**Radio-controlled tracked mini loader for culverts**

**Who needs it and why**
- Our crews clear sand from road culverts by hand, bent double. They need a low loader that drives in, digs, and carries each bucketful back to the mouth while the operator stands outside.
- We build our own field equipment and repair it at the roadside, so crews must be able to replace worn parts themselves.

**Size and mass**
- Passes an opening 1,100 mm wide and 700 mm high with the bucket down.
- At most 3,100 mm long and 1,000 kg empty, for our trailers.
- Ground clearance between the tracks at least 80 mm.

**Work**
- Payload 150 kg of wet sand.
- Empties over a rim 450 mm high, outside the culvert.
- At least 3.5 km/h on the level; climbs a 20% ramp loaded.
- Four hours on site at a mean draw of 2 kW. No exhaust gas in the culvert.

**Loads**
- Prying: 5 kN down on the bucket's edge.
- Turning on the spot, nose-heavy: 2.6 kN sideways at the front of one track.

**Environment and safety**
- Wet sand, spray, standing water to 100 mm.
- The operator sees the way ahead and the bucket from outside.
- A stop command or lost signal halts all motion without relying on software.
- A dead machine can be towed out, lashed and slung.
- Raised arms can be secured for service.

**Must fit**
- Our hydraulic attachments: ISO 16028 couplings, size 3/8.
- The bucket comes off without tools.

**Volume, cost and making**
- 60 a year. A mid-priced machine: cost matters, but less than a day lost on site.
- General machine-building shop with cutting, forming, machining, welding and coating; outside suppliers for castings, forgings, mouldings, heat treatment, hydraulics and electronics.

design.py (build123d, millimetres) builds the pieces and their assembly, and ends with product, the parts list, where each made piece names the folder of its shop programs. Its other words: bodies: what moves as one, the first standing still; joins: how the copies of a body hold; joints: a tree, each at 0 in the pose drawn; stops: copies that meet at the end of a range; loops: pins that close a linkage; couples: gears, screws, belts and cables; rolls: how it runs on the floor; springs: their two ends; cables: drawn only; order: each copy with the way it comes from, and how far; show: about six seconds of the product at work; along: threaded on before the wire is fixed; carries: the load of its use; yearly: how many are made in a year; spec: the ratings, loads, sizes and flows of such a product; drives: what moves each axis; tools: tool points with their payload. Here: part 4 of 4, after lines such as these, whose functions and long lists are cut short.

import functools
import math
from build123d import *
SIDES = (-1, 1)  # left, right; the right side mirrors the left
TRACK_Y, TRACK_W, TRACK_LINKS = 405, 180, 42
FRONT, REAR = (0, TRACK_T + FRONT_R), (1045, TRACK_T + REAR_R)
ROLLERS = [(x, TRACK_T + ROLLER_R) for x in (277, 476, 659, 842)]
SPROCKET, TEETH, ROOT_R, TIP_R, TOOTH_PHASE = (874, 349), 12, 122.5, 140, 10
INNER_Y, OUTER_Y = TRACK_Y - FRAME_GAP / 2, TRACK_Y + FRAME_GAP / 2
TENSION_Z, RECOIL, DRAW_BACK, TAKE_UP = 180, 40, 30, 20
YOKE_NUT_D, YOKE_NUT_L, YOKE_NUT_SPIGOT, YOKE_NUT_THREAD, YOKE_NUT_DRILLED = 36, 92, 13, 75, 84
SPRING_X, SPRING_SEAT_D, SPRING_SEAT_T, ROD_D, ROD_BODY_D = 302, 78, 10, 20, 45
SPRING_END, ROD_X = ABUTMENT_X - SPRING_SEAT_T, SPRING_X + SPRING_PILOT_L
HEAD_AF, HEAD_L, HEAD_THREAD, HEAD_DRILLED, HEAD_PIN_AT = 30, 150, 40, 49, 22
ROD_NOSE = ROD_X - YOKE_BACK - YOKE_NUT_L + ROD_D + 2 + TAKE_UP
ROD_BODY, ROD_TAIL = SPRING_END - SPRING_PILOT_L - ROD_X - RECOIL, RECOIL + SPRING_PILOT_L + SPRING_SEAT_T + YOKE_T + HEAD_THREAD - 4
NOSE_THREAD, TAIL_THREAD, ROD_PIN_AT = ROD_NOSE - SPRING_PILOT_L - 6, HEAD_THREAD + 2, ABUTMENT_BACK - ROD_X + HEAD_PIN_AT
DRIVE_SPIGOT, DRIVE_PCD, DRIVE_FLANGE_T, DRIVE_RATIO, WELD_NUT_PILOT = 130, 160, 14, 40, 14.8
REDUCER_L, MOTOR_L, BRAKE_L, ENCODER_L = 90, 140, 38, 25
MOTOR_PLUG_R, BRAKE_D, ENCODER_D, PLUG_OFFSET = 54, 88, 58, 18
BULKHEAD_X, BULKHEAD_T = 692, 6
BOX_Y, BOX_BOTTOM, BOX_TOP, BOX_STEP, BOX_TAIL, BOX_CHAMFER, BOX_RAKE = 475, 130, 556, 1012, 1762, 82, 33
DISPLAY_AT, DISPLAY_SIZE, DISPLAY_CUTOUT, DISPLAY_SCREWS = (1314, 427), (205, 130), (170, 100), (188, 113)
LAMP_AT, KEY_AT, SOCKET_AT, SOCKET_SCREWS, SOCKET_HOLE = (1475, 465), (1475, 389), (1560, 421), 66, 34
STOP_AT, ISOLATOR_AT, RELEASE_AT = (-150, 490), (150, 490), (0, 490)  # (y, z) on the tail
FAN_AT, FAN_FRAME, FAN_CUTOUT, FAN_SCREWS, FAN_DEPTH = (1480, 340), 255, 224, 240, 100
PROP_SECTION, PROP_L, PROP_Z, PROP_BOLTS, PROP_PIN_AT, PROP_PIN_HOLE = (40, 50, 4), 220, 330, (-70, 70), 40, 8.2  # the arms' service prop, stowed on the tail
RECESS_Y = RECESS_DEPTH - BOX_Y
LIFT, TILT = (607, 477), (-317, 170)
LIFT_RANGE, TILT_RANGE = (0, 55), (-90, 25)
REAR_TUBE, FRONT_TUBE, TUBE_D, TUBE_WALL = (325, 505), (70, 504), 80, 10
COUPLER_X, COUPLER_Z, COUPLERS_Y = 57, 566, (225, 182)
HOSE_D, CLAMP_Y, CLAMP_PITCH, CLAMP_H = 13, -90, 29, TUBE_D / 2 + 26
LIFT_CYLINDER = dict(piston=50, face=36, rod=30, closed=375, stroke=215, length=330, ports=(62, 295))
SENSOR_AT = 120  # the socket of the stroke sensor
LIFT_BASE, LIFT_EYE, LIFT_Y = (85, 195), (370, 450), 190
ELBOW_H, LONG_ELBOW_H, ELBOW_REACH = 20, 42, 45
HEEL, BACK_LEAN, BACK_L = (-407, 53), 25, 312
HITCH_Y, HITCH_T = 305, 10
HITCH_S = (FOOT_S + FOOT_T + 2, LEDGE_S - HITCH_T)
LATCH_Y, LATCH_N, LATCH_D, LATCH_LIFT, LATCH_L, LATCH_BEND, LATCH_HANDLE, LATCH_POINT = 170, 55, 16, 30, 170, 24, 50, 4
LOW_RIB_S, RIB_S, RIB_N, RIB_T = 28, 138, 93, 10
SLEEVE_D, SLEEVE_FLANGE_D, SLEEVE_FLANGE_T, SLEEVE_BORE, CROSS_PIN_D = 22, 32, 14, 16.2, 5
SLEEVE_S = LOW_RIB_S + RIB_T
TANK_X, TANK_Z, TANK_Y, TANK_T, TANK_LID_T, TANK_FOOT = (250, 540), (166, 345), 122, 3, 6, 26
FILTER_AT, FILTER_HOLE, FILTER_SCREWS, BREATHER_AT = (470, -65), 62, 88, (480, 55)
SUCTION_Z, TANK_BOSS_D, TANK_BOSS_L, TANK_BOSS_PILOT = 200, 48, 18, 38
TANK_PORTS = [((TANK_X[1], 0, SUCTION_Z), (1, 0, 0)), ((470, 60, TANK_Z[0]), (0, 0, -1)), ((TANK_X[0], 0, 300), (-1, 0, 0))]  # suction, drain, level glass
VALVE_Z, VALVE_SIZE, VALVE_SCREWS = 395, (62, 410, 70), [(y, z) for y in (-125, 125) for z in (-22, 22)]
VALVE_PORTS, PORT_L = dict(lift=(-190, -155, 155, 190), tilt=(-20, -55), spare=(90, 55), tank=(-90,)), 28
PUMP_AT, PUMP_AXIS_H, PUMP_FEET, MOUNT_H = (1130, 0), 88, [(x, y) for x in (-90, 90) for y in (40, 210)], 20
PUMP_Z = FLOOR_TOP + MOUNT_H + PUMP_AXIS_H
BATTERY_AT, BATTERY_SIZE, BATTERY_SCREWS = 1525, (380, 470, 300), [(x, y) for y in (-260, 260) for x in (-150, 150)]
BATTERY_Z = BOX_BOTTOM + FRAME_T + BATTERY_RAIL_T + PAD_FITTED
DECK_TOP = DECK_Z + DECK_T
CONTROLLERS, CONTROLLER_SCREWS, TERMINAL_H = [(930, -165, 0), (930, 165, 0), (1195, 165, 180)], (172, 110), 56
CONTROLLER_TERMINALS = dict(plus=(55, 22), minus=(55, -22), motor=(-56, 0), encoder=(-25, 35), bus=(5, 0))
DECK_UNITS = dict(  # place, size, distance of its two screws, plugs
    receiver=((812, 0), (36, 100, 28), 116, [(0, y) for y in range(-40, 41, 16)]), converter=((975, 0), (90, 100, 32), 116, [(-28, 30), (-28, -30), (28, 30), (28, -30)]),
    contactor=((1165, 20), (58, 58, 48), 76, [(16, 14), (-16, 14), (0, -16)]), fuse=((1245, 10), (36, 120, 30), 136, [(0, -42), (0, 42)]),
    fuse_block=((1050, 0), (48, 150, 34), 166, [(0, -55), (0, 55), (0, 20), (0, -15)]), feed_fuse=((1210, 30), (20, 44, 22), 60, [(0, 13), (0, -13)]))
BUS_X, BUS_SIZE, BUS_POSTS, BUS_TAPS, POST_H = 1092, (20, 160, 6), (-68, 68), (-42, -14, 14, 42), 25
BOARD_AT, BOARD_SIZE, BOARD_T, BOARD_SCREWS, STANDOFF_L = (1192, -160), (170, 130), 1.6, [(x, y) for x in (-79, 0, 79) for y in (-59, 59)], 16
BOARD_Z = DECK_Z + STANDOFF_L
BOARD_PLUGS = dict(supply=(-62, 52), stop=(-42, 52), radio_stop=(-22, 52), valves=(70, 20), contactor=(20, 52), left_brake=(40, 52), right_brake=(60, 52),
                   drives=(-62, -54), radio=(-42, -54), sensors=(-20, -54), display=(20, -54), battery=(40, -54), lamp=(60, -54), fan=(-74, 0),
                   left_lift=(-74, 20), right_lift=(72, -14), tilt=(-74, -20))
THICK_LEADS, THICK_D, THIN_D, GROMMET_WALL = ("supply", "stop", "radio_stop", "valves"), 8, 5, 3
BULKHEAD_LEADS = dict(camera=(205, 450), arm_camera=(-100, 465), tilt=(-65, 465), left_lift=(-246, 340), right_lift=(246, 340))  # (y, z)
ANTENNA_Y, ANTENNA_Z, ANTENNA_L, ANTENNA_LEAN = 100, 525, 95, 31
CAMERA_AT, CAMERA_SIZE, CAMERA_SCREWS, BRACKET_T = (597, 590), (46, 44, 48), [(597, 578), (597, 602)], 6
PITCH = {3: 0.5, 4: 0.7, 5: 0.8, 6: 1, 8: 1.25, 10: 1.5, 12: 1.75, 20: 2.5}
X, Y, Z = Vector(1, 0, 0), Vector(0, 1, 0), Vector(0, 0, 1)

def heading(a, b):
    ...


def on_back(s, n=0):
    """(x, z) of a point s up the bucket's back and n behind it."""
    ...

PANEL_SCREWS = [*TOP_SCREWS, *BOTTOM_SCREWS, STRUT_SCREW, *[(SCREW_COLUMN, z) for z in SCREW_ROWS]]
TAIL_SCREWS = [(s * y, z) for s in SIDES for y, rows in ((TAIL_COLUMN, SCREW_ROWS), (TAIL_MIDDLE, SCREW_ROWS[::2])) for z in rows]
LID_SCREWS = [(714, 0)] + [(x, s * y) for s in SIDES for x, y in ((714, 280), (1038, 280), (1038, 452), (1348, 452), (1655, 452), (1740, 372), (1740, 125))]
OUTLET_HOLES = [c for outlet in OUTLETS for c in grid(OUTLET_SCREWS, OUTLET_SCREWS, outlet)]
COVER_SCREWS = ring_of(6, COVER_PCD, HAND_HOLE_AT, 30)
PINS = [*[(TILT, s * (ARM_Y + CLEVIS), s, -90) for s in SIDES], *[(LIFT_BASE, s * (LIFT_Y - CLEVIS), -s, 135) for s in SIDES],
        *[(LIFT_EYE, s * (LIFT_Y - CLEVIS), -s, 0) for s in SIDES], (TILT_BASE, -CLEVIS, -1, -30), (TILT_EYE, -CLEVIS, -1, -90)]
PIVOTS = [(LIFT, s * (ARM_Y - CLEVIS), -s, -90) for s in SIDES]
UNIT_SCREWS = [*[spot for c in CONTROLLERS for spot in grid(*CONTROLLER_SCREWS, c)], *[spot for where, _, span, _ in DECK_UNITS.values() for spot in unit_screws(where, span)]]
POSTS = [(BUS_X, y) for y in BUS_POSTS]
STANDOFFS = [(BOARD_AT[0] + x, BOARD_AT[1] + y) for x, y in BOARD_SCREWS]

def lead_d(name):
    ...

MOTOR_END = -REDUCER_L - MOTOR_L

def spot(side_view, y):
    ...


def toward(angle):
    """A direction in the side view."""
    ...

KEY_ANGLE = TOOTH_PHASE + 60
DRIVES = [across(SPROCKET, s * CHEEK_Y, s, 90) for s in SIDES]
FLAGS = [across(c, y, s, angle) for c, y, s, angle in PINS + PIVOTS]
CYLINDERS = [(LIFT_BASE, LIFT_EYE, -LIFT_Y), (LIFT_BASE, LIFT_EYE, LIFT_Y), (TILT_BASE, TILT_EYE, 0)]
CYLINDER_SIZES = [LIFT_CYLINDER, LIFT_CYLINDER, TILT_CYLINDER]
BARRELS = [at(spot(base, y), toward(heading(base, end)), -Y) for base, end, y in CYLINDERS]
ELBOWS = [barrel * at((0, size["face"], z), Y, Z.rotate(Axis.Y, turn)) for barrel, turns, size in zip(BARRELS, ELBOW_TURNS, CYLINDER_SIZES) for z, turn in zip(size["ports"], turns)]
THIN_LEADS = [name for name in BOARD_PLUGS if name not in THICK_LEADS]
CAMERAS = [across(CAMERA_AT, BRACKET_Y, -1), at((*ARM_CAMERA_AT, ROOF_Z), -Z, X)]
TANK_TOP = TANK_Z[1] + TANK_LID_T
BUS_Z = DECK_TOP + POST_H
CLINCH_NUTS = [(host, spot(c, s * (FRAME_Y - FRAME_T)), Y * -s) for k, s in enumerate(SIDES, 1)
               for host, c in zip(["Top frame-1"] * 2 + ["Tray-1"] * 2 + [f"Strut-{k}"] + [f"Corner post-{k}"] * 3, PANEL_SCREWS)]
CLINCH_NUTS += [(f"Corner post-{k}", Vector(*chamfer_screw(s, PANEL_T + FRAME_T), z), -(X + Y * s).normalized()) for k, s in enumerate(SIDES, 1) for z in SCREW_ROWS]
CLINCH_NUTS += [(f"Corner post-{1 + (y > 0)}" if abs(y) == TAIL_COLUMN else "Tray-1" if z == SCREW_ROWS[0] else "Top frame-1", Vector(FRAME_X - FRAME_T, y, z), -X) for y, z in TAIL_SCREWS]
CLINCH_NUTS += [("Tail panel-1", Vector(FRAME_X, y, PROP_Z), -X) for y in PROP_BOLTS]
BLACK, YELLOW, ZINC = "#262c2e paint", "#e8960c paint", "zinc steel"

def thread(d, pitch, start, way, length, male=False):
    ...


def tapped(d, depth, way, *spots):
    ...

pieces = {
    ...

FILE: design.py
    # Screws in steel threads go in with medium threadlocker
    **{name: {"bought": size, "finish": ZINC} for size, names in {
        "ISO7040 M20": ["Tension nut"], "ISO7040 M8": ["Mount nut"], "CLINCH M6": ["Clinch nut"], "ISO7089 M8": ["Battery spacer"], "ISO4035 M10": ["Antenna nut"], "ISO7089 M12": ["Axle washer"],
        "ISO4017 M12x30": ["Axle bolt"], "ISO4017 M8x16": ["Flag bolt"], "ISO4017 M8x50": ["Clamp bolt"], "ISO4017 M6x12": ["Panel bolt", "Prop bolt"], "ISO4017 M6x10": ["Terminal bolt"],
        "ISO4762 M12x30": ["Inner axle screw"], "ISO4762 M12x35": ["Drive screw"], "ISO4762 M10x20": ["Bridge screw"], "ISO4762 M8x30": ["Disc screw", "Pump screw"], "ISO4762 M8x20": ["Valve screw", "Idler screw, thread lock"],
        "ISO4762 M8x16": ["Mount screw", "Battery screw", "Bracket screw"], "ISO4762 M6x10": ["Tank screw"], "ISO4762 M6x16": ["Filter screw", "Cover screw", "Insulator screw"], "ISO4762 M5x16": ["Deck screw"],
        "ISO4762 M5x12": ["Unit screw", "Camera screw", "Outlet screw", "Hood screw"], "ISO4762 M4x8": ["Device screw", "Fan screw"], "ISO7380 M10x16": ["Abutment screw"],
        "ISO7380 M8x20": ["Shoe screw"], "ISO7380 M6x20": ["Lid screw"], "ISO7045 M3x6": ["Board screw"], "STANDOFF M3x16": ["Standoff"],
    }.items() for name in names},
}
pieces["Tension rod"]["threads"] = [thread(ROD_D, PITCH[ROD_D], (0, 0, z), way, length, True) for z, way, length in ((-ROD_NOSE, Z, NOSE_THREAD), (ROD_BODY + ROD_TAIL, -Z, TAIL_THREAD))]
pieces["Yoke nut"]["threads"], pieces["Tension head"]["threads"] = tapped(ROD_D, YOKE_NUT_THREAD, -Z, (0, 0, YOKE_NUT_L)), tapped(ROD_D, HEAD_THREAD, Z, (0, 0, 0))


def of(name, *numbers):
    return [f"{name}-{k}" for k in numbers]


def run(name, count, first=1):
    return of(name, *range(first, first + count))


def pair(name, k):
    """The k-th pair of copies."""
    return run(name, 2, 2 * k - 1)


def join(how, one, *others):
    return [[other, one, how] for other in others]


def put(copies, way, travel):
    return {"put": [copies] if isinstance(copies, str) else copies, "from": way, "travel": travel}


def group(name, first, *steps):
    return {"group": name, "steps": [{"put": [first]}, *steps]}


def hinge(name, on, moves, side_view, y, axis=Y, **more):
    return {"name": name, "type": "hinge", "on": on, "moves": moves, "at": spot(side_view, y), "axis": axis, **more}


def with_clinch_nuts(host):
    nuts = [(f"Clinch nut-{k}", way) for k, (owner, _, way) in enumerate(CLINCH_NUTS, 1) if owner == host]
    return group(f"{host} with nuts", host, *[put(nut, way, 10) for nut, way in nuts])


HANDS = [(1, -1, "left"), (2, 1, "right")]  # copy number, side, name
UP_BACK, OFF_BACK = toward(90 + BACK_LEAN), toward(BACK_LEAN)
bodies = {"chassis": []}
joins, joints, couples, loops, stops, springs, drives = [], [], [], [], [], [], []

# Welded chassis; all welds are MAG fillets
joins += join("weld", "Floor-1", *run("Cheek", 2), "Bulkhead-1", *run("Base lug", 4), *run("Arm stop", 2), *run("Cross tube", 3), "Tray-1", *pair("Lashing eye", 1))
joins += join("weld", "Bulkhead-1", *run("Cheek", 2), *run("Pivot ear", 2), *pair("Lashing eye", 2), "Top frame-1") + join("weld", "Tray-1", *run("Tow eye", 2), *run("Battery rail", 2))
joins += join("weld", "Bulkhead-1", *run("Pivot gusset", 4)) + join("crimp", "Top frame-1", *run("Rivet nut", len(LID_SCREWS)))
joins += [[f"Clinch nut-{k}", host, "press"] for k, (host, _, _) in enumerate(CLINCH_NUTS, 1)]
for k, s, hand in HANDS:
    joins += join("weld", f"Cheek-{k}", f"Pivot boss-{k}", f"Tow eye-{k}", *pair("Pivot gusset", k), *run("Weld nut", 6, 6 * k - 5), *run("Deck bar", 2), *run("Cross tube", 3), "Tray-1", "Top frame-1")
    joins += join("weld", f"Corner post-{k}", "Tray-1", "Top frame-1") + join("weld", f"Strut-{k}", "Tray-1", "Top frame-1")
    joins += join("weld", f"Inner plate-{k}", *run("Cross tube", 3), f"Abutment-{k}", f"Yoke rail-{2 * k - 1}", f"Tie rail-{k}")
    joins += join("weld", f"Side plate-{k}", f"Yoke rail-{2 * k}", f"Top rail-{k}") + join("weld", f"Top rail-{k}", f"Frame bridge-{k}") + join("glue", f"Cheek-{k}", f"Cheek seal-{k}")
order = [
    {"put": ["Floor-1"]}, put(run("Base lug", 4), X, 1400), put(run("Arm stop", 2), Z, 300),
    *[step for k, s, hand in HANDS for step in (group(f"{hand} cheek", f"Cheek-{k}", put(run("Weld nut", 6, 6 * k - 5), Y * -s, 10)), put(f"@{hand} cheek", Y * s, 50))],
    put("Bulkhead-1", Z, 420), *[put(pair("Pivot gusset", k), Y * -s, 100) for k, s, _ in HANDS],
    *[put(f"Pivot boss-{k}", Y * -s, 60) for k, s, _ in HANDS], put(run("Pivot ear", 2), Z, 200), put(run("Lashing eye", 4), -X, 70), put(run("Deck bar", 2), Z, 200), put(run("Cross tube", 3), -Z, 60),
    *[step for k, s, hand in HANDS for step in (put(f"Inner plate-{k}", Y * s, 30), put([f"Yoke rail-{2 * k - 1}", f"Tie rail-{k}"], Y * s, 40), put(f"Abutment-{k}", Y * s, 130))],
    *[with_clinch_nuts(host) for host in ("Tray-1", *run("Corner post", 2), "Top frame-1", *run("Strut", 2))],
    put("@Tray-1 with nuts", -Z, 80), put(run("Tow eye", 2), Z, 120), put(run("Battery rail", 2), Z, 450), *[put(f"@{post} with nuts", Z, 450) for post in run("Corner post", 2)],
    put("@Top frame-1 with nuts", Z, 60), *[put(f"@Strut-{k} with nuts", Y * s, 20) for k, s, _ in HANDS], put(run("Rivet nut", len(LID_SCREWS)), Z, 30),
    {"put": ["Valve block-1"], "path": [X * (PORT_L + 1), Z * -90, X * 200, Z * 400]}, put(run("Valve screw", 4), -X, 40),
    {"put": run("Outlet filter", 2), "path": [X * -90, Z * 420]}, put(run("Outlet screw", len(OUTLET_HOLES)), -X, 30),
]

# Undercarriage
for k, s, hand in HANDS:
    out, y, drive = Y * s, s * TRACK_Y, f"{hand} track"
    wheels = [(f"{hand} roller {i + 1}", c, f"Roller-{4 * k - 3 + i}", f"Axle-{5 * k - 4 + i}", pair("Dirt shield", 4 * k - 3 + i)) for i, c in enumerate(ROLLERS)]
    wheels += [(f"{hand} rear idler", REAR, f"Rear idler-{k}", f"Axle-{5 * k}", pair("Long shield", k)), (f"{hand} front idler", FRONT, f"Idler hub-{k}", f"Idler axle-{k}", pair("Idler shield", k))]
    bodies[f"{hand} yoke"] = [*[f"{n}-{k}" for n in ("Yoke", "Yoke nut", "Tension rod", "Tension nut", "Spring seat", "Tension head", "Idler axle")], f"Cross pin-{k + 2}",
                              *pair("Idler inner ring", k), *pair("Idler shield", k), *pair("Shim", k)]
    bodies[f"{hand} sprocket"] = [f"{n}-{k}" for n in ("Sprocket", "Sprocket hub", "Reducer output", "Key", "Hub washer", "Castle nut", "Split pin")] + run("Disc screw", 6, 6 * k - 5)
    bodies[f"{hand} rotor"] = [f"Motor rotor-{k}"]
    joints += [hinge(drive, "chassis", f"{hand} sprocket", SPROCKET, y, -Y), hinge(f"{hand} rotor", "chassis", f"{hand} rotor", SPROCKET, s * 150, -Y),
               {"name": f"{hand} recoil", "type": "slide", "on": "chassis", "moves": f"{hand} yoke", "at": spot(FRONT, y), "axis": X, "range": [0, RECOIL]}]
    couples += [{"follows": f"{hand} rotor", "drive": drive, "ratio": DRIVE_RATIO, "between": [f"Motor rotor-{k}", f"Reducer output-{k}"], "unit": True}]
    stops += [{"joint": f"{hand} recoil", "at": 0, "between": [f"Tension head-{k}", f"Abutment-{k}"]}, {"joint": f"{hand} recoil", "at": RECOIL, "between": [f"Tension rod-{k}", f"Spring seat-{k + 2}"]}]
    springs += [{"copy": f"Recoil spring-{k}", "from": ["chassis", (SPRING_END, y, TENSION_Z)], "to": [f"{hand} yoke", (SPRING_X, y, TENSION_Z)]}]
    # 6.4 N m at 3000 rpm through 40:1 at 94%: 240 N m at 75 rpm, 3.9 km/h
    drives += [{"joint": drive, "by": [f"Motor stator-{k}", f"Motor rotor-{k}"], "rated": 240, "peak": 480, "speed": 450, "brake": True}]
    joins += [[f"Yoke nut-{k}", f"Yoke-{k}", "weld"], [f"Split pin-{k}", f"Reducer output-{k}", "stake"], [f"Key-{k}", f"Reducer output-{k}", "press"]]
    joins += join("press", f"Cross pin-{k + 2}", f"Tension rod-{k}", f"Tension head-{k}")
    for i, (name, centre, wheel, axle_copy, shields) in enumerate(wheels):
        front = centre == FRONT
        inner, outer = (pair("Idler inner ring", k), pair("Idler outer ring", k)) if front else (pair("Inner ring", 5 * k - 4 + i), pair("Outer ring", 5 * k - 4 + i))
        discs = [(f"Front idler-{n}", run("Idler screw, thread lock", 6, 6 * n - 5), Y * e) for n, e in enumerate(SIDES, 2 * k - 1)] if front else []
        tread = discs[0][0] if front else wheel
        bodies[name] = [wheel, *outer, *[c for disc, screws, _ in discs for c in (disc, *screws)]]
        joints += [hinge(name, f"{hand} yoke" if front else "chassis", name, centre, y, -Y)]
        couples += [{"follows": name, "drive": drive, "between": [tread, f"Sprocket-{k}"], "belt": f"Track-{k}"}]
        joins += join("press", wheel, *outer) + join("press", axle_copy, *inner)
        order += [group(name, wheel, *[put(c, way, 30) for disc, screws, way in discs for c in (disc, screws)],
                        *[put([a, b], Y * e, 60) for a, b, e in zip(inner, outer, SIDES)], *([] if front else [put(axle_copy, Y, 130)]), *[put(c, Y * e, 30) for c, e in zip(shields + pair("Shim", k) * front, SIDES * 2)])]
        if front:
            # The tension nut is started loosely, and wound home against the spring once the head is pinned on
            order += [group(f"{hand} spring", f"Tension rod-{k}", put(f"Recoil spring-{k}", -X, 500), put(f"Spring seat-{k}", -X, 120), put(f"Tension nut-{k}", -X, 120), put(f"Spring seat-{k + 2}", X, 70)),
                      {"put": [f"@{hand} spring"], "path": [X * -50, Z * 150]}, {"put": [f"Tension head-{k}"], "path": [X * 45, Z * 150]}, put(f"Cross pin-{k + 2}", Z, 80),
                      group(f"{hand} yoke", f"Yoke-{k}", put(f"Yoke nut-{k}", X, 30), put(f"@{name}", -X, 200), put(axle_copy, out, 130)), put(f"@{hand} yoke", -X, 340)]
        else:
            order += [put(f"@{name}", out, 130)]
    order += [
        put(run("Inner axle screw", 5, 5 * k - 4), -out, 50),
        group(f"{hand} side plate", f"Side plate-{k}", put([f"Yoke rail-{2 * k}", f"Top rail-{k}"], -out, 20), put(f"Frame bridge-{k}", Z, 20)),
        put(f"@{hand} side plate", out, 130), put(pair("Bridge screw", k), Z, 40),
        put(run("Axle washer", 4, 4 * k - 3) + [f"Wide washer-{k}"], out, 20), put(run("Axle bolt", 5, 5 * k - 4) + pair("Abutment screw", k), out, 50),
        put([f"{n}-{k}" for n in ("Reducer case", "Reducer output", "Motor stator", "Motor rotor", "Motor brake", "Motor encoder")], out, 480),
        put(run("Drive screw", 6, 6 * k - 5), out, 180), put(f"Key-{k}", toward(KEY_ANGLE), 200),
        group(f"{hand} sprocket", f"Sprocket hub-{k}", put(f"Sprocket-{k}", -out, 50), put(run("Disc screw", 6, 6 * k - 5), -out, 60)), put(f"@{hand} sprocket", out, 120),
        put(f"Hub washer-{k}", out, 60), put(f"Castle nut-{k}", out, 60), put(f"Split pin-{k}", toward(KEY_ANGLE), 200),
        {"put": [f"Track-{k}"], "in_place": "wound"},  # the endless track is levered on from the side while the idler is drawn back
    ]

# Oil supply
joins += join("weld", "Tank pan-1", *run("Tank end", 2), "Tank lid-1", *run("Tank boss", len(TANK_PORTS))) + join("weld", "Tank lid-1", *run("Tank end", 2))
joins += join("snap", "Bulkhead-1", "Hose grommet-1", *run("Cable grommet", len(BULKHEAD_LEADS)))

order += [
    put(["Hose grommet-1", *run("Cable grommet", len(BULKHEAD_LEADS))], -X, 30),
    group("tank", "Tank pan-1", *[put(f"Tank boss-{k}", way, 30) for k, (_, way) in enumerate(TANK_PORTS, 1)], *[put(f"Tank end-{k}", Y * s, 30) for k, s, _ in HANDS], put("Tank lid-1", Z, 30),
          put("Strainer-1", X, 150), put("Drain plug-1", -Z, 30), put("Level glass-1", -X, 30), put("Cover gasket-1", Z, 20), put("Tank cover-1", Z, 20),
          put(["Return filter-1", "Breather-1"], Z, 150), put(run("Filter screw", 2) + run("Cover screw", len(COVER_SCREWS)), Z, 70)),
    put("@tank", Z, 420), put(run("Tank screw", 4), Z, 420), put(run("Rubber mount", 4), Z, 30), put(run("Mount nut", 4), -Z, 30),
    group("pump", "Pump motor-1", put("Gear pump-1", -Y, 30), put(run("Pump screw", 2), -Y, 130)), put("@pump", Z, 420), put(run("Mount screw", 4), Z, 30),
]

# Arms, cylinders, hitch and bucket
def pin_set(k):
    return [f"Pin-{k}" if k <= len(PINS) else f"Pivot pin-{k - len(PINS)}", f"Pin flag-{k}", f"Grease nipple-{k}", f"Flag bolt-{k}"]


def fit_pins(*numbers):
    steps = []
    for k in numbers:
        (body, tab, greaser, bolt), out = pin_set(k), Y * (PINS + PIVOTS)[k - 1][2]
        away = toward((90, 90, 58, 58, 45, 45, 100, 100, 100, 100)[k - 1]) * 700
        steps += [group(f"pin {k}", body, put(tab, out, 20), put(greaser, out, 20)), {"put": [f"@pin {k}"], "path": [out * 75, away]}, {"put": [bolt], "path": [out * 45, away]}]
    return steps


bodies["arms"] = [*[c for n in ("Arm", "Arm tube", "Tilt lug", "Lift hub", "Tip hub", "Lift bush", "Tip bush", "Coupler", "Coupler cap", "Coupler nut", "Hose clamp", "Clamp bolt") for c in run(n, 2)],
                  *run("Lift lug", 4), *run("Shim", 4, 5), *run("Pivot shim", 4), "Coupler bracket-1", "Camera roof-1", "Camera-2", *pair("Camera screw", 2), *pin_set(5), *pin_set(6), *pin_set(7)]
bodies["bucket"] = ["Hitch plate-1", *run("Hitch ear", 4), *pin_set(1), *pin_set(2), *pin_set(8), "Bucket shell-1", "Cutting edge-1", "Hook ledge-1", "Foot bar-1",
                    *[c for n in ("Hitch rib", "Rod lug", "Dump stop", "Latch rest", "Bucket side", "Side strip", "Corner shoe", "Side guide", "Latch spring") for c in run(n, 2)], *run("Shoe screw", 6)]
# The controller reads both angles from the stroke sensors: it slows down before each end, and keeps the bucket level while lifting. Arm stops, dump stops and the strokes' ends back it up
joints += [hinge("lift", "chassis", "arms", LIFT, 0, range=LIFT_RANGE), hinge("tilt", "arms", "bucket", TILT, 0, range=TILT_RANGE)]
stops += [{"joint": "lift", "at": LIFT_RANGE[0], "between": ["Arm-1", "Arm stop-1"]}, {"joint": "tilt", "at": TILT_RANGE[0], "between": ["Dump stop-1", "Arm-1"]}]
joins += [[*pin_set(k)[:2], "weld"] for k in range(1, len(FLAGS) + 1)]
joins += join("weld", "Arm tube-1", *run("Arm", 2), *run("Lift lug", 4)) + join("weld", "Arm tube-2", *run("Arm", 2), *run("Tilt lug", 2), "Camera roof-1") + join("weld", "Arm-2", "Coupler bracket-1")
joins += join("weld", "Hitch plate-1", *run("Hitch rib", 2), *run("Hitch ear", 4), *run("Rod lug", 2))
joins += [seam for k in (1, 2) for seam in join("weld", f"Dump stop-{k}", *pair("Hitch ear", k))]
joins += join("weld", "Hitch rib-1", *run("Hitch ear", 2, 2), *run("Rod lug", 2), *run("Latch rest", 2)) + join("weld", "Hitch rib-2", *run("Hitch ear", 2, 2), *run("Rod lug", 2))
joins += join("weld", "Bucket shell-1", *run("Bucket side", 2), "Cutting edge-1", "Hook ledge-1", "Foot bar-1", *run("Side guide", 2))
RAMS = [*[(f"Cylinder barrel-{k}", f"Cylinder rod-{k}", pair("Elbow", k)) for k in (1, 2)], ("Tilt barrel-1", "Tilt rod-1", ["Elbow-5", "Long elbow-1"])]
for k, (name, on, moves) in enumerate((("left lift", "chassis", "arms"), ("right lift", "chassis", "arms"), ("tilt", "arms", "bucket")), 1):
    (base, end, y), size, (barrel_copy, rod_copy, elbows) = CYLINDERS[k - 1], CYLINDER_SIZES[k - 1], RAMS[k - 1]
    bodies[f"{name} barrel"], bodies[f"{name} rod"] = [barrel_copy, *elbows], [rod_copy]
    spare = size["closed"] - math.dist(base, end)
    joints += [hinge(f"{name} swing", on, f"{name} barrel", base, y, range=(-20, 20)),
               {"name": f"{name} stroke", "type": "slide", "on": f"{name} barrel", "moves": f"{name} rod", "at": spot(end, y), "axis": toward(heading(base, end)), "range": [spare, spare + size["stroke"]]}]
    loops += [{"between": [f"{name} rod", moves], "at": spot(end, y), "axis": Y}]
for k, s, hand in HANDS:
    latch, y = f"{hand} latch", s * LATCH_Y
    bodies[latch] = [f"Latch pin-{k}", f"Latch sleeve-{k}", f"Cross pin-{k}"]
    joints += [{"name": latch, "type": "slide", "on": "bucket", "moves": latch, "at": spot(on_back(SLEEVE_S, LATCH_N), y), "axis": UP_BACK, "range": [0, LATCH_LIFT]}]
    stops += [{"joint": latch, "at": travel, "between": [f"Latch sleeve-{k}", rib_copy]} for travel, rib_copy in zip((0, LATCH_LIFT), of("Hitch rib", 2, 1))]
    springs += [{"copy": f"Latch spring-{k}", "from": ["bucket", spot(on_back(RIB_S, LATCH_N), y)], "to": [latch, spot(on_back(SLEEVE_S + SLEEVE_FLANGE_T, LATCH_N), y)]}]
    joins += join("press", f"Cross pin-{k}", f"Latch pin-{k}", f"Latch sleeve-{k}") + join("weld", f"Arm-{k}", f"Lift hub-{k}", f"Tip hub-{k}")
    joins += [[f"{n} bush-{k}", f"{n} hub-{k}", "press"] for n in ("Lift", "Tip")] + join("weld", f"Bucket side-{k}", f"Side strip-{k}", "Cutting edge-1")
# At 160 bar a lift cylinder pushes 31 kN, and the tilt cylinder pulls 33.6 kN; 9 l/min lift the arms in 5.4 s and tip the bucket in 4.8 s
# Tilt, pulling: 4700 N m when digging, 2280 down to -79 degrees, and 1610 at the dump stop, where the bucket with its load stuck in asks 510
# Dragged back while dumped, the bucket gives way through a port relief at 4.2 kN on its edge
# The brakes of both are the load-holding valves in the valve block
drives += [{"joint": "lift", "by": ["Cylinder barrel-1", "Cylinder rod-1"], "rated": 7000, "peak": 8600, "speed": 10, "brake": True},
           {"joint": "tilt", "by": ["Tilt barrel-1", "Tilt rod-1"], "rated": 2280, "peak": 3990, "speed": 24, "brake": True}]


def cylinder_group(k):
    barrel_copy, rod_copy, elbows = RAMS[k - 1]
    return {"group": f"cylinder {k}", "steps": [{"put": [barrel_copy, rod_copy]}, put(elbows, BARRELS[k - 1].y_axis.direction, 30)]}


order += [
    cylinder_group(1), put("@cylinder 1", toward(50), 600), cylinder_group(2), put("@cylinder 2", toward(50), 600), *fit_pins(3, 4),
    group("rear tube", "Arm tube-1", *[put(f"Lift lug-{k}", Y * s, 150) for k, s in ((2, -1), (1, -1), (3, 1), (4, 1))]),
    group("front tube", "Arm tube-2", *[put(f"Tilt lug-{k}", Y * s, 280) for k, s, _ in HANDS], put("Camera roof-1", -X, 30)),
    group("right arm", "Arm-2", put(["Lift hub-2", "Tip hub-2"], Y, 50), put("Coupler bracket-1", -Y, 30)),
    group("arms", "Arm-1", put(["Lift hub-1", "Tip hub-1"], -Y, 50), put("@rear tube", Y, 30), put("@front tube", Y, 30), put("@right arm", Y, 130),
          *[put([f"Lift bush-{k}", f"Tip bush-{k}"], Y * s, 50) for k, s, _ in HANDS], *[put([f"Coupler-{k}", f"Coupler cap-{k}"], -X, 110) for k in (1, 2)], put(run("Coupler nut", 2), X, 100),
          put(run("Hose clamp", 2), Z, 60), put(run("Clamp bolt", 2), Z, 60), put("Camera-2", -Z, 60), put(pair("Camera screw", 2), Z, 20),
          *[put(of("Shim", 4 + k, 6 + k) + of("Pivot shim", k, 2 + k), Y * s, 20) for k, s, _ in HANDS]),
    put("@arms", Z, 500), *fit_pins(9, 10, 5, 6), cylinder_group(3), put("@cylinder 3", toward(125), 150), *fit_pins(7),
    group("hitch", "Hitch plate-1", put(run("Hitch rib", 2), OFF_BACK, 30), put(run("Hitch ear", 4) + run("Rod lug", 2), OFF_BACK, 110),
          put(run("Dump stop", 2), -Z, 30), put(run("Latch rest", 2), UP_BACK, 30)),
    put("@hitch", -OFF_BACK, 220), *fit_pins(1, 2, 8),
    group("bucket", "Bucket shell-1", put("Cutting edge-1", -X, 30), *[put(f"{n}-{k}", Y * s, 20) for n in ("Bucket side", "Side strip") for k, s, _ in HANDS],
          put(run("Side guide", 2), OFF_BACK, 80), put(["Hook ledge-1", "Foot bar-1"], OFF_BACK, 80), put(run("Corner shoe", 2), Z, 120), *[put(run("Shoe screw", 3, 3 * k - 2), Y * s, 30) for k, s, _ in HANDS]),
    # The ledge is hooked over the hitch, and the foot swings in under it
    {"put": ["@bucket"], "turn": {"at": spot(on_back(HITCH_S[1], HITCH_T), 0), "axis": Y, "angle": 30}, "path": [UP_BACK * 50, OFF_BACK * -300]},
    *[step for k, s, hand in HANDS for step in (group(f"{hand} latch", f"Latch sleeve-{k}", put(f"Latch spring-{k}", UP_BACK, 100)), put(f"@{hand} latch", OFF_BACK, 100),
                                                put(f"Latch pin-{k}", UP_BACK, 260), put(f"Cross pin-{k}", Y * -s, 50))],
]

# Electrics and covers
joins += join("press", "Deck-1", *run("Standoff", len(STANDOFFS))) + join("snap", "Deck-1", "Slot grommet-1") + join("weld", "Left panel-1", "Recess-1")
HOOD_GROMMETS = run("Thin grommet", len(THIN_LEADS)) + run("Thick grommet", len(THICK_LEADS))
joins += join("snap", "Board hood-1", *HOOD_GROMMETS) + join("glue", "Board hood-1", "Hood gasket-1") + join("snap", "Arm prop-1", "Prop pin-1")
order += [
    put(run("Antenna", 2), -X, 40), put(run("Antenna nut", 2), X, 60),
    group("camera", "Camera bracket-1", put("Camera-1", -Y, 20), put(run("Camera screw", 2), Y, 20)), put("@camera", Z, 150), put(run("Bracket screw", 2), -Y, 20),
    put(run("Battery pad", 2), Z, 430), put(run("Battery spacer", 4), Z, 430), put("Battery-1", Z, 430), put(run("Battery screw", 4), Z, 430),
    group("hood", "Board hood-1", put(HOOD_GROMMETS, Z, 20), put("Hood gasket-1", -Z, 10)),
    group("deck", "Deck-1", put("Slot grommet-1", Z, 20), put(run("Standoff", len(STANDOFFS)), -Z, 20), put(run("Insulator", 2), Z, 20), put(pair("Insulator screw", 1), -Z, 20), put("Bus bar-1", Z, 20),
          put(pair("Insulator screw", 2) + run("Terminal bolt", len(BUS_TAPS)), Z, 20),
          put([*run("Motor controller", 3), "Receiver-1", "Converter-1", "Contactor-1", "Main fuse-1", "Fuse block-1", "Feed fuse-1"], Z, 70), put(run("Unit screw", len(UNIT_SCREWS)), Z, 70),
          put("Control board-1", Z, 70), put(run("Board screw", len(STANDOFFS)), Z, 20), put("@hood", Z, 70), put(run("Hood screw", 4), Z, 70)),
    put("@deck", Z, 140), put(run("Deck screw", 4), Z, 140),
    group("left panel", "Left panel-1", put("Recess-1", Y, 60), put(["Display-1", "Display glass-1", *run("Display button", 2)], -Y, 100),
          put(["Key switch-1", "Pilot lamp-1", "Charging socket-1"], -Y, 100), put(run("Device screw", 6) + run("Panel nut", 2), Y, 60)),
    group("right panel", "Right panel-1", put("Filter fan-1", Y, 120), put(run("Fan screw", 4), -Y, 120)),
    group("tail panel", "Tail panel-1", put(run("Clinch nut", len(PROP_BOLTS), len(CLINCH_NUTS) - 1), -X, 10), put(["Stop button-1", "Isolator-1", "Brake release-1"], X, 60), put(run("Panel nut", 3, 3), -X, 60),
          put("Arm prop-1", X, 20), put(run("Prop bolt", 2), X, 70), put("Prop pin-1", Z, 60)),
    put("@tail panel", X, 60), put(run("Panel bolt", len(TAIL_SCREWS), 2 * len(PANEL_SCREWS) + 7), X, 20),
    *[put(f"Cheek seal-{k}", Y * s, 200) for k, s, _ in HANDS], put("@left panel", -Y, 200), put("@right panel", Y, 200),
    *[step for k, s, _ in HANDS for step in (put(run("Panel bolt", len(PANEL_SCREWS), (k - 1) * len(PANEL_SCREWS) + 1), Y * s, 20),
                                             put(run("Panel bolt", 3, 2 * len(PANEL_SCREWS) + 3 * k - 2), (X + Y * s).normalized(), 20))],
    put("Lid gasket-1", Z, 20), put("Lid-1", Z, 20), put(run("Lid screw", len(LID_SCREWS)), Z, 20),
]


def lead(d, finish, *corners):
    """A cable on the chassis through corners, each rounded to 3.5 diameters."""
    corners = [Vector(c) for c in corners]
    ways = [(b - a).normalized() for a, b in zip(corners, corners[1:])]
    points = [(corners[0], ways[0])]
    for corner, before, after in zip(corners[1:], ways, ways[1:]):
        reach = 3.5 * d * math.tan(math.radians(before.get_angle(after) / 2))
        points += [(corner - before * reach, before), (corner + after * reach, after)]
    points += [(corners[-1], ways[-1])]
    kept = [p for p, q in zip(points, points[1:]) if (p[0] - q[0]).length > d or p is points[0]] + points[-1:]
    return {"d": d, "finish": finish, "through": [["chassis", *p] for p in kept]}


def hop(d, finish, a, b, top):
    """From one upright terminal to another."""
    return lead(d, finish, a, (*a[:2], top), (*b[:2], top), b)


def flexing(d, *points):
    """Through (body, place, heading in the side view or a direction)."""
    return {"d": d, "finish": RUBBER, "through": [[body, Vector(place), way if isinstance(way, Vector) else toward(way)] for body, place, way in points]}


def hose(*points):
    return flexing(HOSE_D, *points)


def spliced(first, rest):
    return {**first, "through": first["through"] + rest["through"]}


def on(place, point):
    return tuple((place * Location(point)).position)


def terminal(k, name):
    x, y, turn = CONTROLLERS[k]
    return on(Location((x, y, DECK_TOP), (0, 0, turn)), (*CONTROLLER_TERMINALS[name], TERMINAL_H))


def unit_plug(name, k):
    where, size, _, plugs = DECK_UNITS[name]
    return where[0] + plugs[k][0], where[1] + plugs[k][1], DECK_TOP + size[2] + 8


def plug(name):
    return BOARD_AT[0] + BOARD_PLUGS[name][0], BOARD_AT[1] + BOARD_PLUGS[name][1], BOARD_Z + BOARD_T


def bus(k):
    return BUS_X, BUS_TAPS[k], BUS_Z + BUS_SIZE[2] + 4


def to_plug(name, top, *corners):
    return lead(lead_d(name), RUBBER, *corners, (*plug(name)[:2], top), plug(name))


def from_plug(name, end, top):
    return hop(lead_d(name), RUBBER, plug(name), end, top)


def from_sensor(body, k):
    return body, on(BARRELS[k], (CYLINDER_SIZES[k]["face"], 0, SENSOR_AT)), -Y


def through_bulkhead(name, x):
    """The two corners of a lead's straight run through its grommet, to x."""
    return (BULKHEAD_X - 8, *BULKHEAD_LEADS[name]), (x, *BULKHEAD_LEADS[name])


def from_elbow(body, k, height=ELBOW_H):
    return body, on(ELBOWS[k], (ELBOW_REACH, 0, height)), ELBOWS[k].x_axis.direction


def port(name, k):
    return "chassis", (BULKHEAD_X + BULKHEAD_T - PORT_L, VALVE_PORTS[name][k], VALVE_Z), 0


# Supply rails
#   51.2 V, 162 A rated, 304 A for seconds: battery > 200 A fuse > isolator > contactor > fuse block, 50 mm2; back by the bus bar, 50 mm2
#     fuse block > 80 A, 16 mm2 > each track controller; 100 A, 25 mm2 > pump controller; contactor's live stud > 10 A feed fuse > converter, 2.5 mm2
#   24 V, 10 A: converter, switched on by the key switch > control board J1 > receiver with both cameras, display, fan, pilot lamp, stroke sensors
#   24 V safe, 6 A: J1 > stop button on J2 > the receiver's two stop relays on J14 > coils of contactor, brakes and valves. The button, the transmitter's
#     stop and loss of the link each drop them all without the processor, so the drives are cut and braked
#   5 V, 1 A and 3.3 V: regulators on the control board > pressure sensor, processor, CAN transceiver
# Loads
#   left and right track motor, 46 A, 92 A peak: motor controllers 1 and 2, three cores of 10 mm2; their encoders: the same controllers, six-core
#   pump motor, 70 A, 120 A peak: motor controller 3, three cores of 16 mm2; its Hall sensors: the same controller
#   brakes, 0.4 A each: J4 and J5, and by hand from the knob on the tail; contactor coil, 0.35 A: J3; six valve coils, 0.8 A each: J6; fan, 1 A: J13
#   CAN: J7 to the controllers in a chain, J10 to the display, J11 to the battery's management board, J15 to J17 to the stroke sensors
#   receiver: J8, and its two antennas by coax; each camera: the receiver, by one lead with power and video
#   oil pressure and temperature: J9; pilot lamp: J12; charging socket: the battery's own plug
# Plugs that differ in their pins differ in series or size, so that no lead fits a socket that it could harm
# Lugs with their insulating boots, plugs and cable ties are not drawn, and the thin leads are one sheathed cable for all their cores
RUBBER, RED, ORANGE = "black rubber", "red rubber", "orange rubber"
MAIN_D, BRANCH_D, TRACK_PHASE_D, PUMP_PHASE_D, CAMERA_LEAD_D = 13, (8, 8, 10), 7, 8, 6
POLE_Z, POLE_X, TAIL_END, BEHIND_RECESS = BATTERY_Z + BATTERY_SIZE[2] + 14, BATTERY_AT - 145, BOX_TAIL - 45, RECESS_Y + 45
VALVE_X, VALVE_TOP, PUMP_BOX = BULKHEAD_X + BULKHEAD_T + VALVE_SIZE[0] / 2, VALVE_Z + VALVE_SIZE[2] / 2 + 16, (PUMP_AT[0] + 90, PUMP_AT[1] + 165)
CAMERA_PLUGS = [on(place, (CAMERA_SIZE[0] / 2 + 6, -10, CAMERA_SIZE[2] / 2)) for place in CAMERAS]
UNDER_TUBES, BEHIND_DECK = FRONT_TUBE[1] - TUBE_D / 2 - 12, 1312
cables = [
    hop(MAIN_D, RED, (POLE_X, 60, POLE_Z), unit_plug("fuse", 1), 526),
    lead(MAIN_D, RED, unit_plug("fuse", 0), (*unit_plug("fuse", 0)[:2], 526), (1350, 0, 526), (1600, ISOLATOR_AT[0] - 7, ISOLATOR_AT[1]), (TAIL_END, ISOLATOR_AT[0] - 7, ISOLATOR_AT[1])),
    lead(MAIN_D, RED, (TAIL_END, ISOLATOR_AT[0] + 7, ISOLATOR_AT[1]), (1550, ISOLATOR_AT[0] + 7, ISOLATOR_AT[1]), (1380, 110, 543), (*unit_plug("contactor", 0)[:2], 543), unit_plug("contactor", 0)),
    hop(MAIN_D, RED, unit_plug("contactor", 1), unit_plug("fuse_block", 3), 543),
    lead(MAIN_D, RUBBER, (POLE_X, -60, POLE_Z), (POLE_X, -60, 524), (1220, -64, 524), (*bus(1)[:2], 524), bus(1)),
    *[hop(d, RED, unit_plug("fuse_block", k), terminal(k, "plus"), 532) for k, d in enumerate(BRANCH_D)],
    *[hop(d, RUBBER, bus(tap), terminal(k, "minus"), 544) for k, (d, tap) in enumerate(zip(BRANCH_D, (0, 3, 2)))],
    hop(4, RED, unit_plug("contactor", 0), unit_plug("feed_fuse", 0), 512), hop(4, RED, unit_plug("feed_fuse", 1), unit_plug("converter", 0), 514),
    hop(4, RUBBER, (*POSTS[0], BUS_Z + BUS_SIZE[2] + 6), unit_plug("converter", 1), 500),
    from_plug("supply", unit_plug("converter", 3), 512), from_plug("contactor", unit_plug("contactor", 2), 514),
    from_plug("drives", terminal(0, "bus"), 516), hop(5, RUBBER, terminal(0, "bus"), terminal(1, "bus"), 520), hop(5, RUBBER, terminal(1, "bus"), terminal(2, "bus"), 516),
    from_plug("radio", unit_plug("receiver", 2), 548), from_plug("radio_stop", unit_plug("receiver", 3), 551), from_plug("battery", (POLE_X, -180, POLE_Z - 4), 500),
    to_plug("valves", 511, (VALVE_X, -130, VALVE_TOP), (VALVE_X, -130, 511), (860, -85, 511)),
    to_plug("sensors", 508, (VALVE_X, -170, VALVE_TOP), (VALVE_X, -170, 508), (860, -225, 508)),
    to_plug("stop", 521, (TAIL_END, *STOP_AT), (1450, *STOP_AT), (1330, STOP_AT[0], 521)),
    to_plug("display", 510, (DISPLAY_AT[0], RECESS_Y + 38, DISPLAY_AT[1] + 30), (DISPLAY_AT[0], -340, DISPLAY_AT[1] + 30), (1260, -270, 510)),
    to_plug("lamp", 500, (LAMP_AT[0], BEHIND_RECESS, LAMP_AT[1]), (LAMP_AT[0], -320, LAMP_AT[1]), (1400, -270, 500)),
    to_plug("fan", 503, (FAN_AT[0], BOX_Y - FAN_DEPTH, FAN_AT[1]), (FAN_AT[0], 330, FAN_AT[1]), (1430, 300, 475), (1410, -120, 475), (1320, -120, 503)),
    lead(5, RUBBER, (KEY_AT[0], BEHIND_RECESS, KEY_AT[1]), (KEY_AT[0], -300, KEY_AT[1]), (1440, -290, 546), (*unit_plug("converter", 2)[:2], 546), unit_plug("converter", 2)),
    lead(14, ORANGE, (SOCKET_AT[0], RECESS_Y + 35, SOCKET_AT[1]), (SOCKET_AT[0], -BATTERY_SIZE[1] / 2 - 12, SOCKET_AT[1])),
    lead(CAMERA_LEAD_D, RUBBER, CAMERA_PLUGS[0], (660, *CAMERA_PLUGS[0][1:]), (660, *BULKHEAD_LEADS["camera"]), (760, *BULKHEAD_LEADS["camera"]), (775, 130, 502),
         (*unit_plug("receiver", 4)[:2], 502), unit_plug("receiver", 4)),
    # The leads from the arms are tied under both arm tubes, and sag under the lift axis
    spliced(flexing(CAMERA_LEAD_D, ("arms", CAMERA_PLUGS[1], 0), ("arms", (FRONT_TUBE[0], -140, UNDER_TUBES), 0), ("arms", (REAR_TUBE[0], -118, UNDER_TUBES), 0), ("arms", (600, -108, 425), 0)),
            lead(CAMERA_LEAD_D, RUBBER, *through_bulkhead("arm_camera", 750), (775, -75, 502), (*unit_plug("receiver", 1)[:2], 502), unit_plug("receiver", 1))),
    spliced(flexing(THIN_D, from_sensor("tilt barrel", 2), ("arms", (-70, -68, 470), -15), ("arms", (FRONT_TUBE[0], -65, UNDER_TUBES), 0), ("arms", (REAR_TUBE[0], -65, UNDER_TUBES), 0), ("arms", (600, -72, 425), 0)),
            to_plug("tilt", 504, *through_bulkhead("tilt", 720), (765, -110, 504))),
    *[lead(PUMP_PHASE_D, ORANGE, (x + e, y, z), (x + e, y, 538), (BEHIND_DECK, 235 - e, 538), (BEHIND_DECK, PUMP_BOX[1] - e, PUMP_Z + 28), (PUMP_BOX[0], PUMP_BOX[1] - e, PUMP_Z + 28))
      for x, y, z in [terminal(2, "motor")] for e in (-10, 0, 10)],
    lead(5, RUBBER, terminal(2, "encoder"), (*terminal(2, "encoder")[:2], 516), (1300, 140, 516), (1300, PUMP_BOX[1] - 22, PUMP_Z + 8), (PUMP_BOX[0], PUMP_BOX[1] - 22, PUMP_Z + 8)),
    # Oil: suction, pressure and return
    lead(25, RUBBER, (TANK_X[1] + TANK_BOSS_L + 42, 0, SUCTION_Z), (860, 0, SUCTION_Z), (990, PUMP_AT[1] - 55, PUMP_Z), (PUMP_AT[0] - 65, PUMP_AT[1] - 55, PUMP_Z)),
    lead(15, RUBBER, (PUMP_AT[0], PUMP_AT[1] - 119, PUMP_Z), (PUMP_AT[0], -178, PUMP_Z), (960, -178, 230), (VALVE_X, -178, 230), (VALVE_X, -178, VALVE_Z - VALVE_SIZE[2] / 2 - 24)),
    hose(("chassis", (FILTER_AT[0] + 55, FILTER_AT[1], TANK_TOP + 28), 0), port("tank", 0)),
]
for k, s, hand in HANDS:
    motor_plug, (phase_x, phase_y, phase_z) = on(DRIVES[k - 1], (MOTOR_PLUG_R, 0, MOTOR_END - 8)), terminal(k - 1, "motor")
    brake_plug, release = on(DRIVES[k - 1], (BRAKE_D / 2 + 6, PLUG_OFFSET, MOTOR_END - 24)), on(DRIVES[k - 1], (-BRAKE_D / 2 - 10, 0, MOTOR_END - 24))
    encoder_plug = on(DRIVES[k - 1], (ENCODER_D / 2 + 6, -PLUG_OFFSET, MOTOR_END - BRAKE_L - 12))
    spare_y, clamp_y, tilt_y, valve_y = COUPLERS_Y[k - 1], CLAMP_Y - s * CLAMP_PITCH / 2, VALVE_PORTS["tilt"][k - 1], VALVE_PORTS["spare"][k - 1]
    antenna_plug, sensor, sensor_y = unit_plug("receiver", 5 * (k - 1)), f"{hand}_lift", s * LIFT_Y - LIFT_CYLINDER["face"] - 20
    cables += [
        *[lead(TRACK_PHASE_D, ORANGE, (phase_x + e, *motor_plug[1:]), (phase_x + e, s * 22, motor_plug[2]), (phase_x + e, s * 22, 538), (phase_x + e, phase_y, 538), (phase_x + e, phase_y, phase_z)) for e in (-8, 0, 8)],
        hop(5, RUBBER, encoder_plug, terminal(k - 1, "encoder"), 516), from_plug(f"{hand}_brake", brake_plug, 528),
        lead(6, RUBBER, release, (*release[:2], 268), (965, release[1], 280), (975, s * 30, 380), (BEHIND_DECK, s * 5, 380), (BEHIND_DECK, s * 5, RELEASE_AT[1]), (TAIL_END, s * 5, RELEASE_AT[1])),  # Bowden cable
        lead(4, RUBBER, (BULKHEAD_X + 16, s * ANTENNA_Y, ANTENNA_Z), (750, s * ANTENNA_Y, ANTENNA_Z), (*antenna_plug[:2], ANTENNA_Z), antenna_plug),
        spliced(flexing(THIN_D, from_sensor(f"{hand} lift barrel", k - 1), ("chassis", (205, sensor_y, 255), -35), ("chassis", (440, sensor_y, 175), 0), ("chassis", (625, s * 246, 270), 75)),
                to_plug(sensor, 503, *through_bulkhead(sensor, 776), (776, s * 246, 503), (1070, s * 243, 503))),
        # Oil: to both ends of a lift cylinder, to one end of the tilt cylinder, and to one spare coupler. Each hose hangs in a loop that the raised arms don't use up
        hose(from_elbow(f"{hand} lift barrel", 2 * k - 2), ("chassis", (440, s * LIFT_Y, 230), 0), port("lift", 3 * k - 3)),
        hose(from_elbow(f"{hand} lift barrel", 2 * k - 1), ("chassis", (470, s * 175, 345), -75), ("chassis", (535, s * 160, 285), 0), ("chassis", (605, s * 155, 340), 65), port("lift", k)),
        hose(*([from_elbow("tilt barrel", 4), ("arms", (-20, -68, 597), Vector(8, -4, -3).normalized())] if s < 0 else [from_elbow("tilt barrel", 5, LONG_ELBOW_H), ("arms", (-110, -75, 540), Vector(9, -3, 3).normalized())]),
             *[("arms", (x, clamp_y, z + CLAMP_H), 0) for x, z in (FRONT_TUBE, REAR_TUBE)], ("arms", (540, tilt_y, 505), -60), ("chassis", (560, tilt_y, 400), -90), ("chassis", (606, tilt_y, 356), 10), port("tilt", k - 1)),
        hose(("arms", (COUPLER_X + 85, spare_y, COUPLER_Z), 0), ("arms", (REAR_TUBE[0], spare_y - 25, COUPLER_Z + 4), Vector(4, -1, 0).normalized()),
             ("arms", (540, valve_y + 10, 505), -60), ("chassis", (560, valve_y, 400), -90), ("chassis", (606, valve_y, 356), 10), port("spare", k - 1)),
    ]

product = {
    "name": "Tracked mini loader robot",
    "yearly": 60,
    "pieces": pieces, "bodies": bodies, "joins": joins, "joints": joints, "stops": stops, "loops": loops, "couples": couples, "springs": springs, "drives": drives,
    "rolls": {"along": -X, "wheels": [[f"{hand} track", f"Sprocket-{k}"] for k, _, hand in HANDS]},
    "tools": [{"on": "Bucket shell-1", "at": (-660, 0, 120), "payload_kg": 150}],
    "carries": [{"on": ["Bucket shell-1"], "newtons": 1500}],
    "cables": cables, "order": order,
    "show": [{"move": {"roll": 400}, "seconds": 1.3}, {"move": {"tilt": 25, "lift": 5}, "seconds": 0.8}, {"move": {"lift": 55, "tilt": -25, "roll": 0}, "seconds": 2},
             {"move": {"tilt": -90}, "seconds": 1}, {"move": {"lift": 0, "tilt": 0}, "seconds": 1.6}],
    "spec": {"grams": 750000, "size": [2800, 990, 636], "volts": 51.2, "watts": 2000, "run_hours": 4,
             # Prying with the edge until the tail lifts; a skid turn with the weight on the front idlers
             "loads": [{"on": "Cutting edge-1", "newtons": 5000, "way": -Z}, {"on": "Side plate-1", "newtons": 2600, "way": -Y, "at": spot(FRONT, -OUTER_Y)}],
             # Two cylinders of 31 kN raise the arms against 3.3 kN m of weight and payload
             "work": [{"drive": "left lift stroke", "by": "fluid", "out": "lift", "travel": LIFT_RANGE[1], "newtons": 3300000, "rated": 62000}]},
}
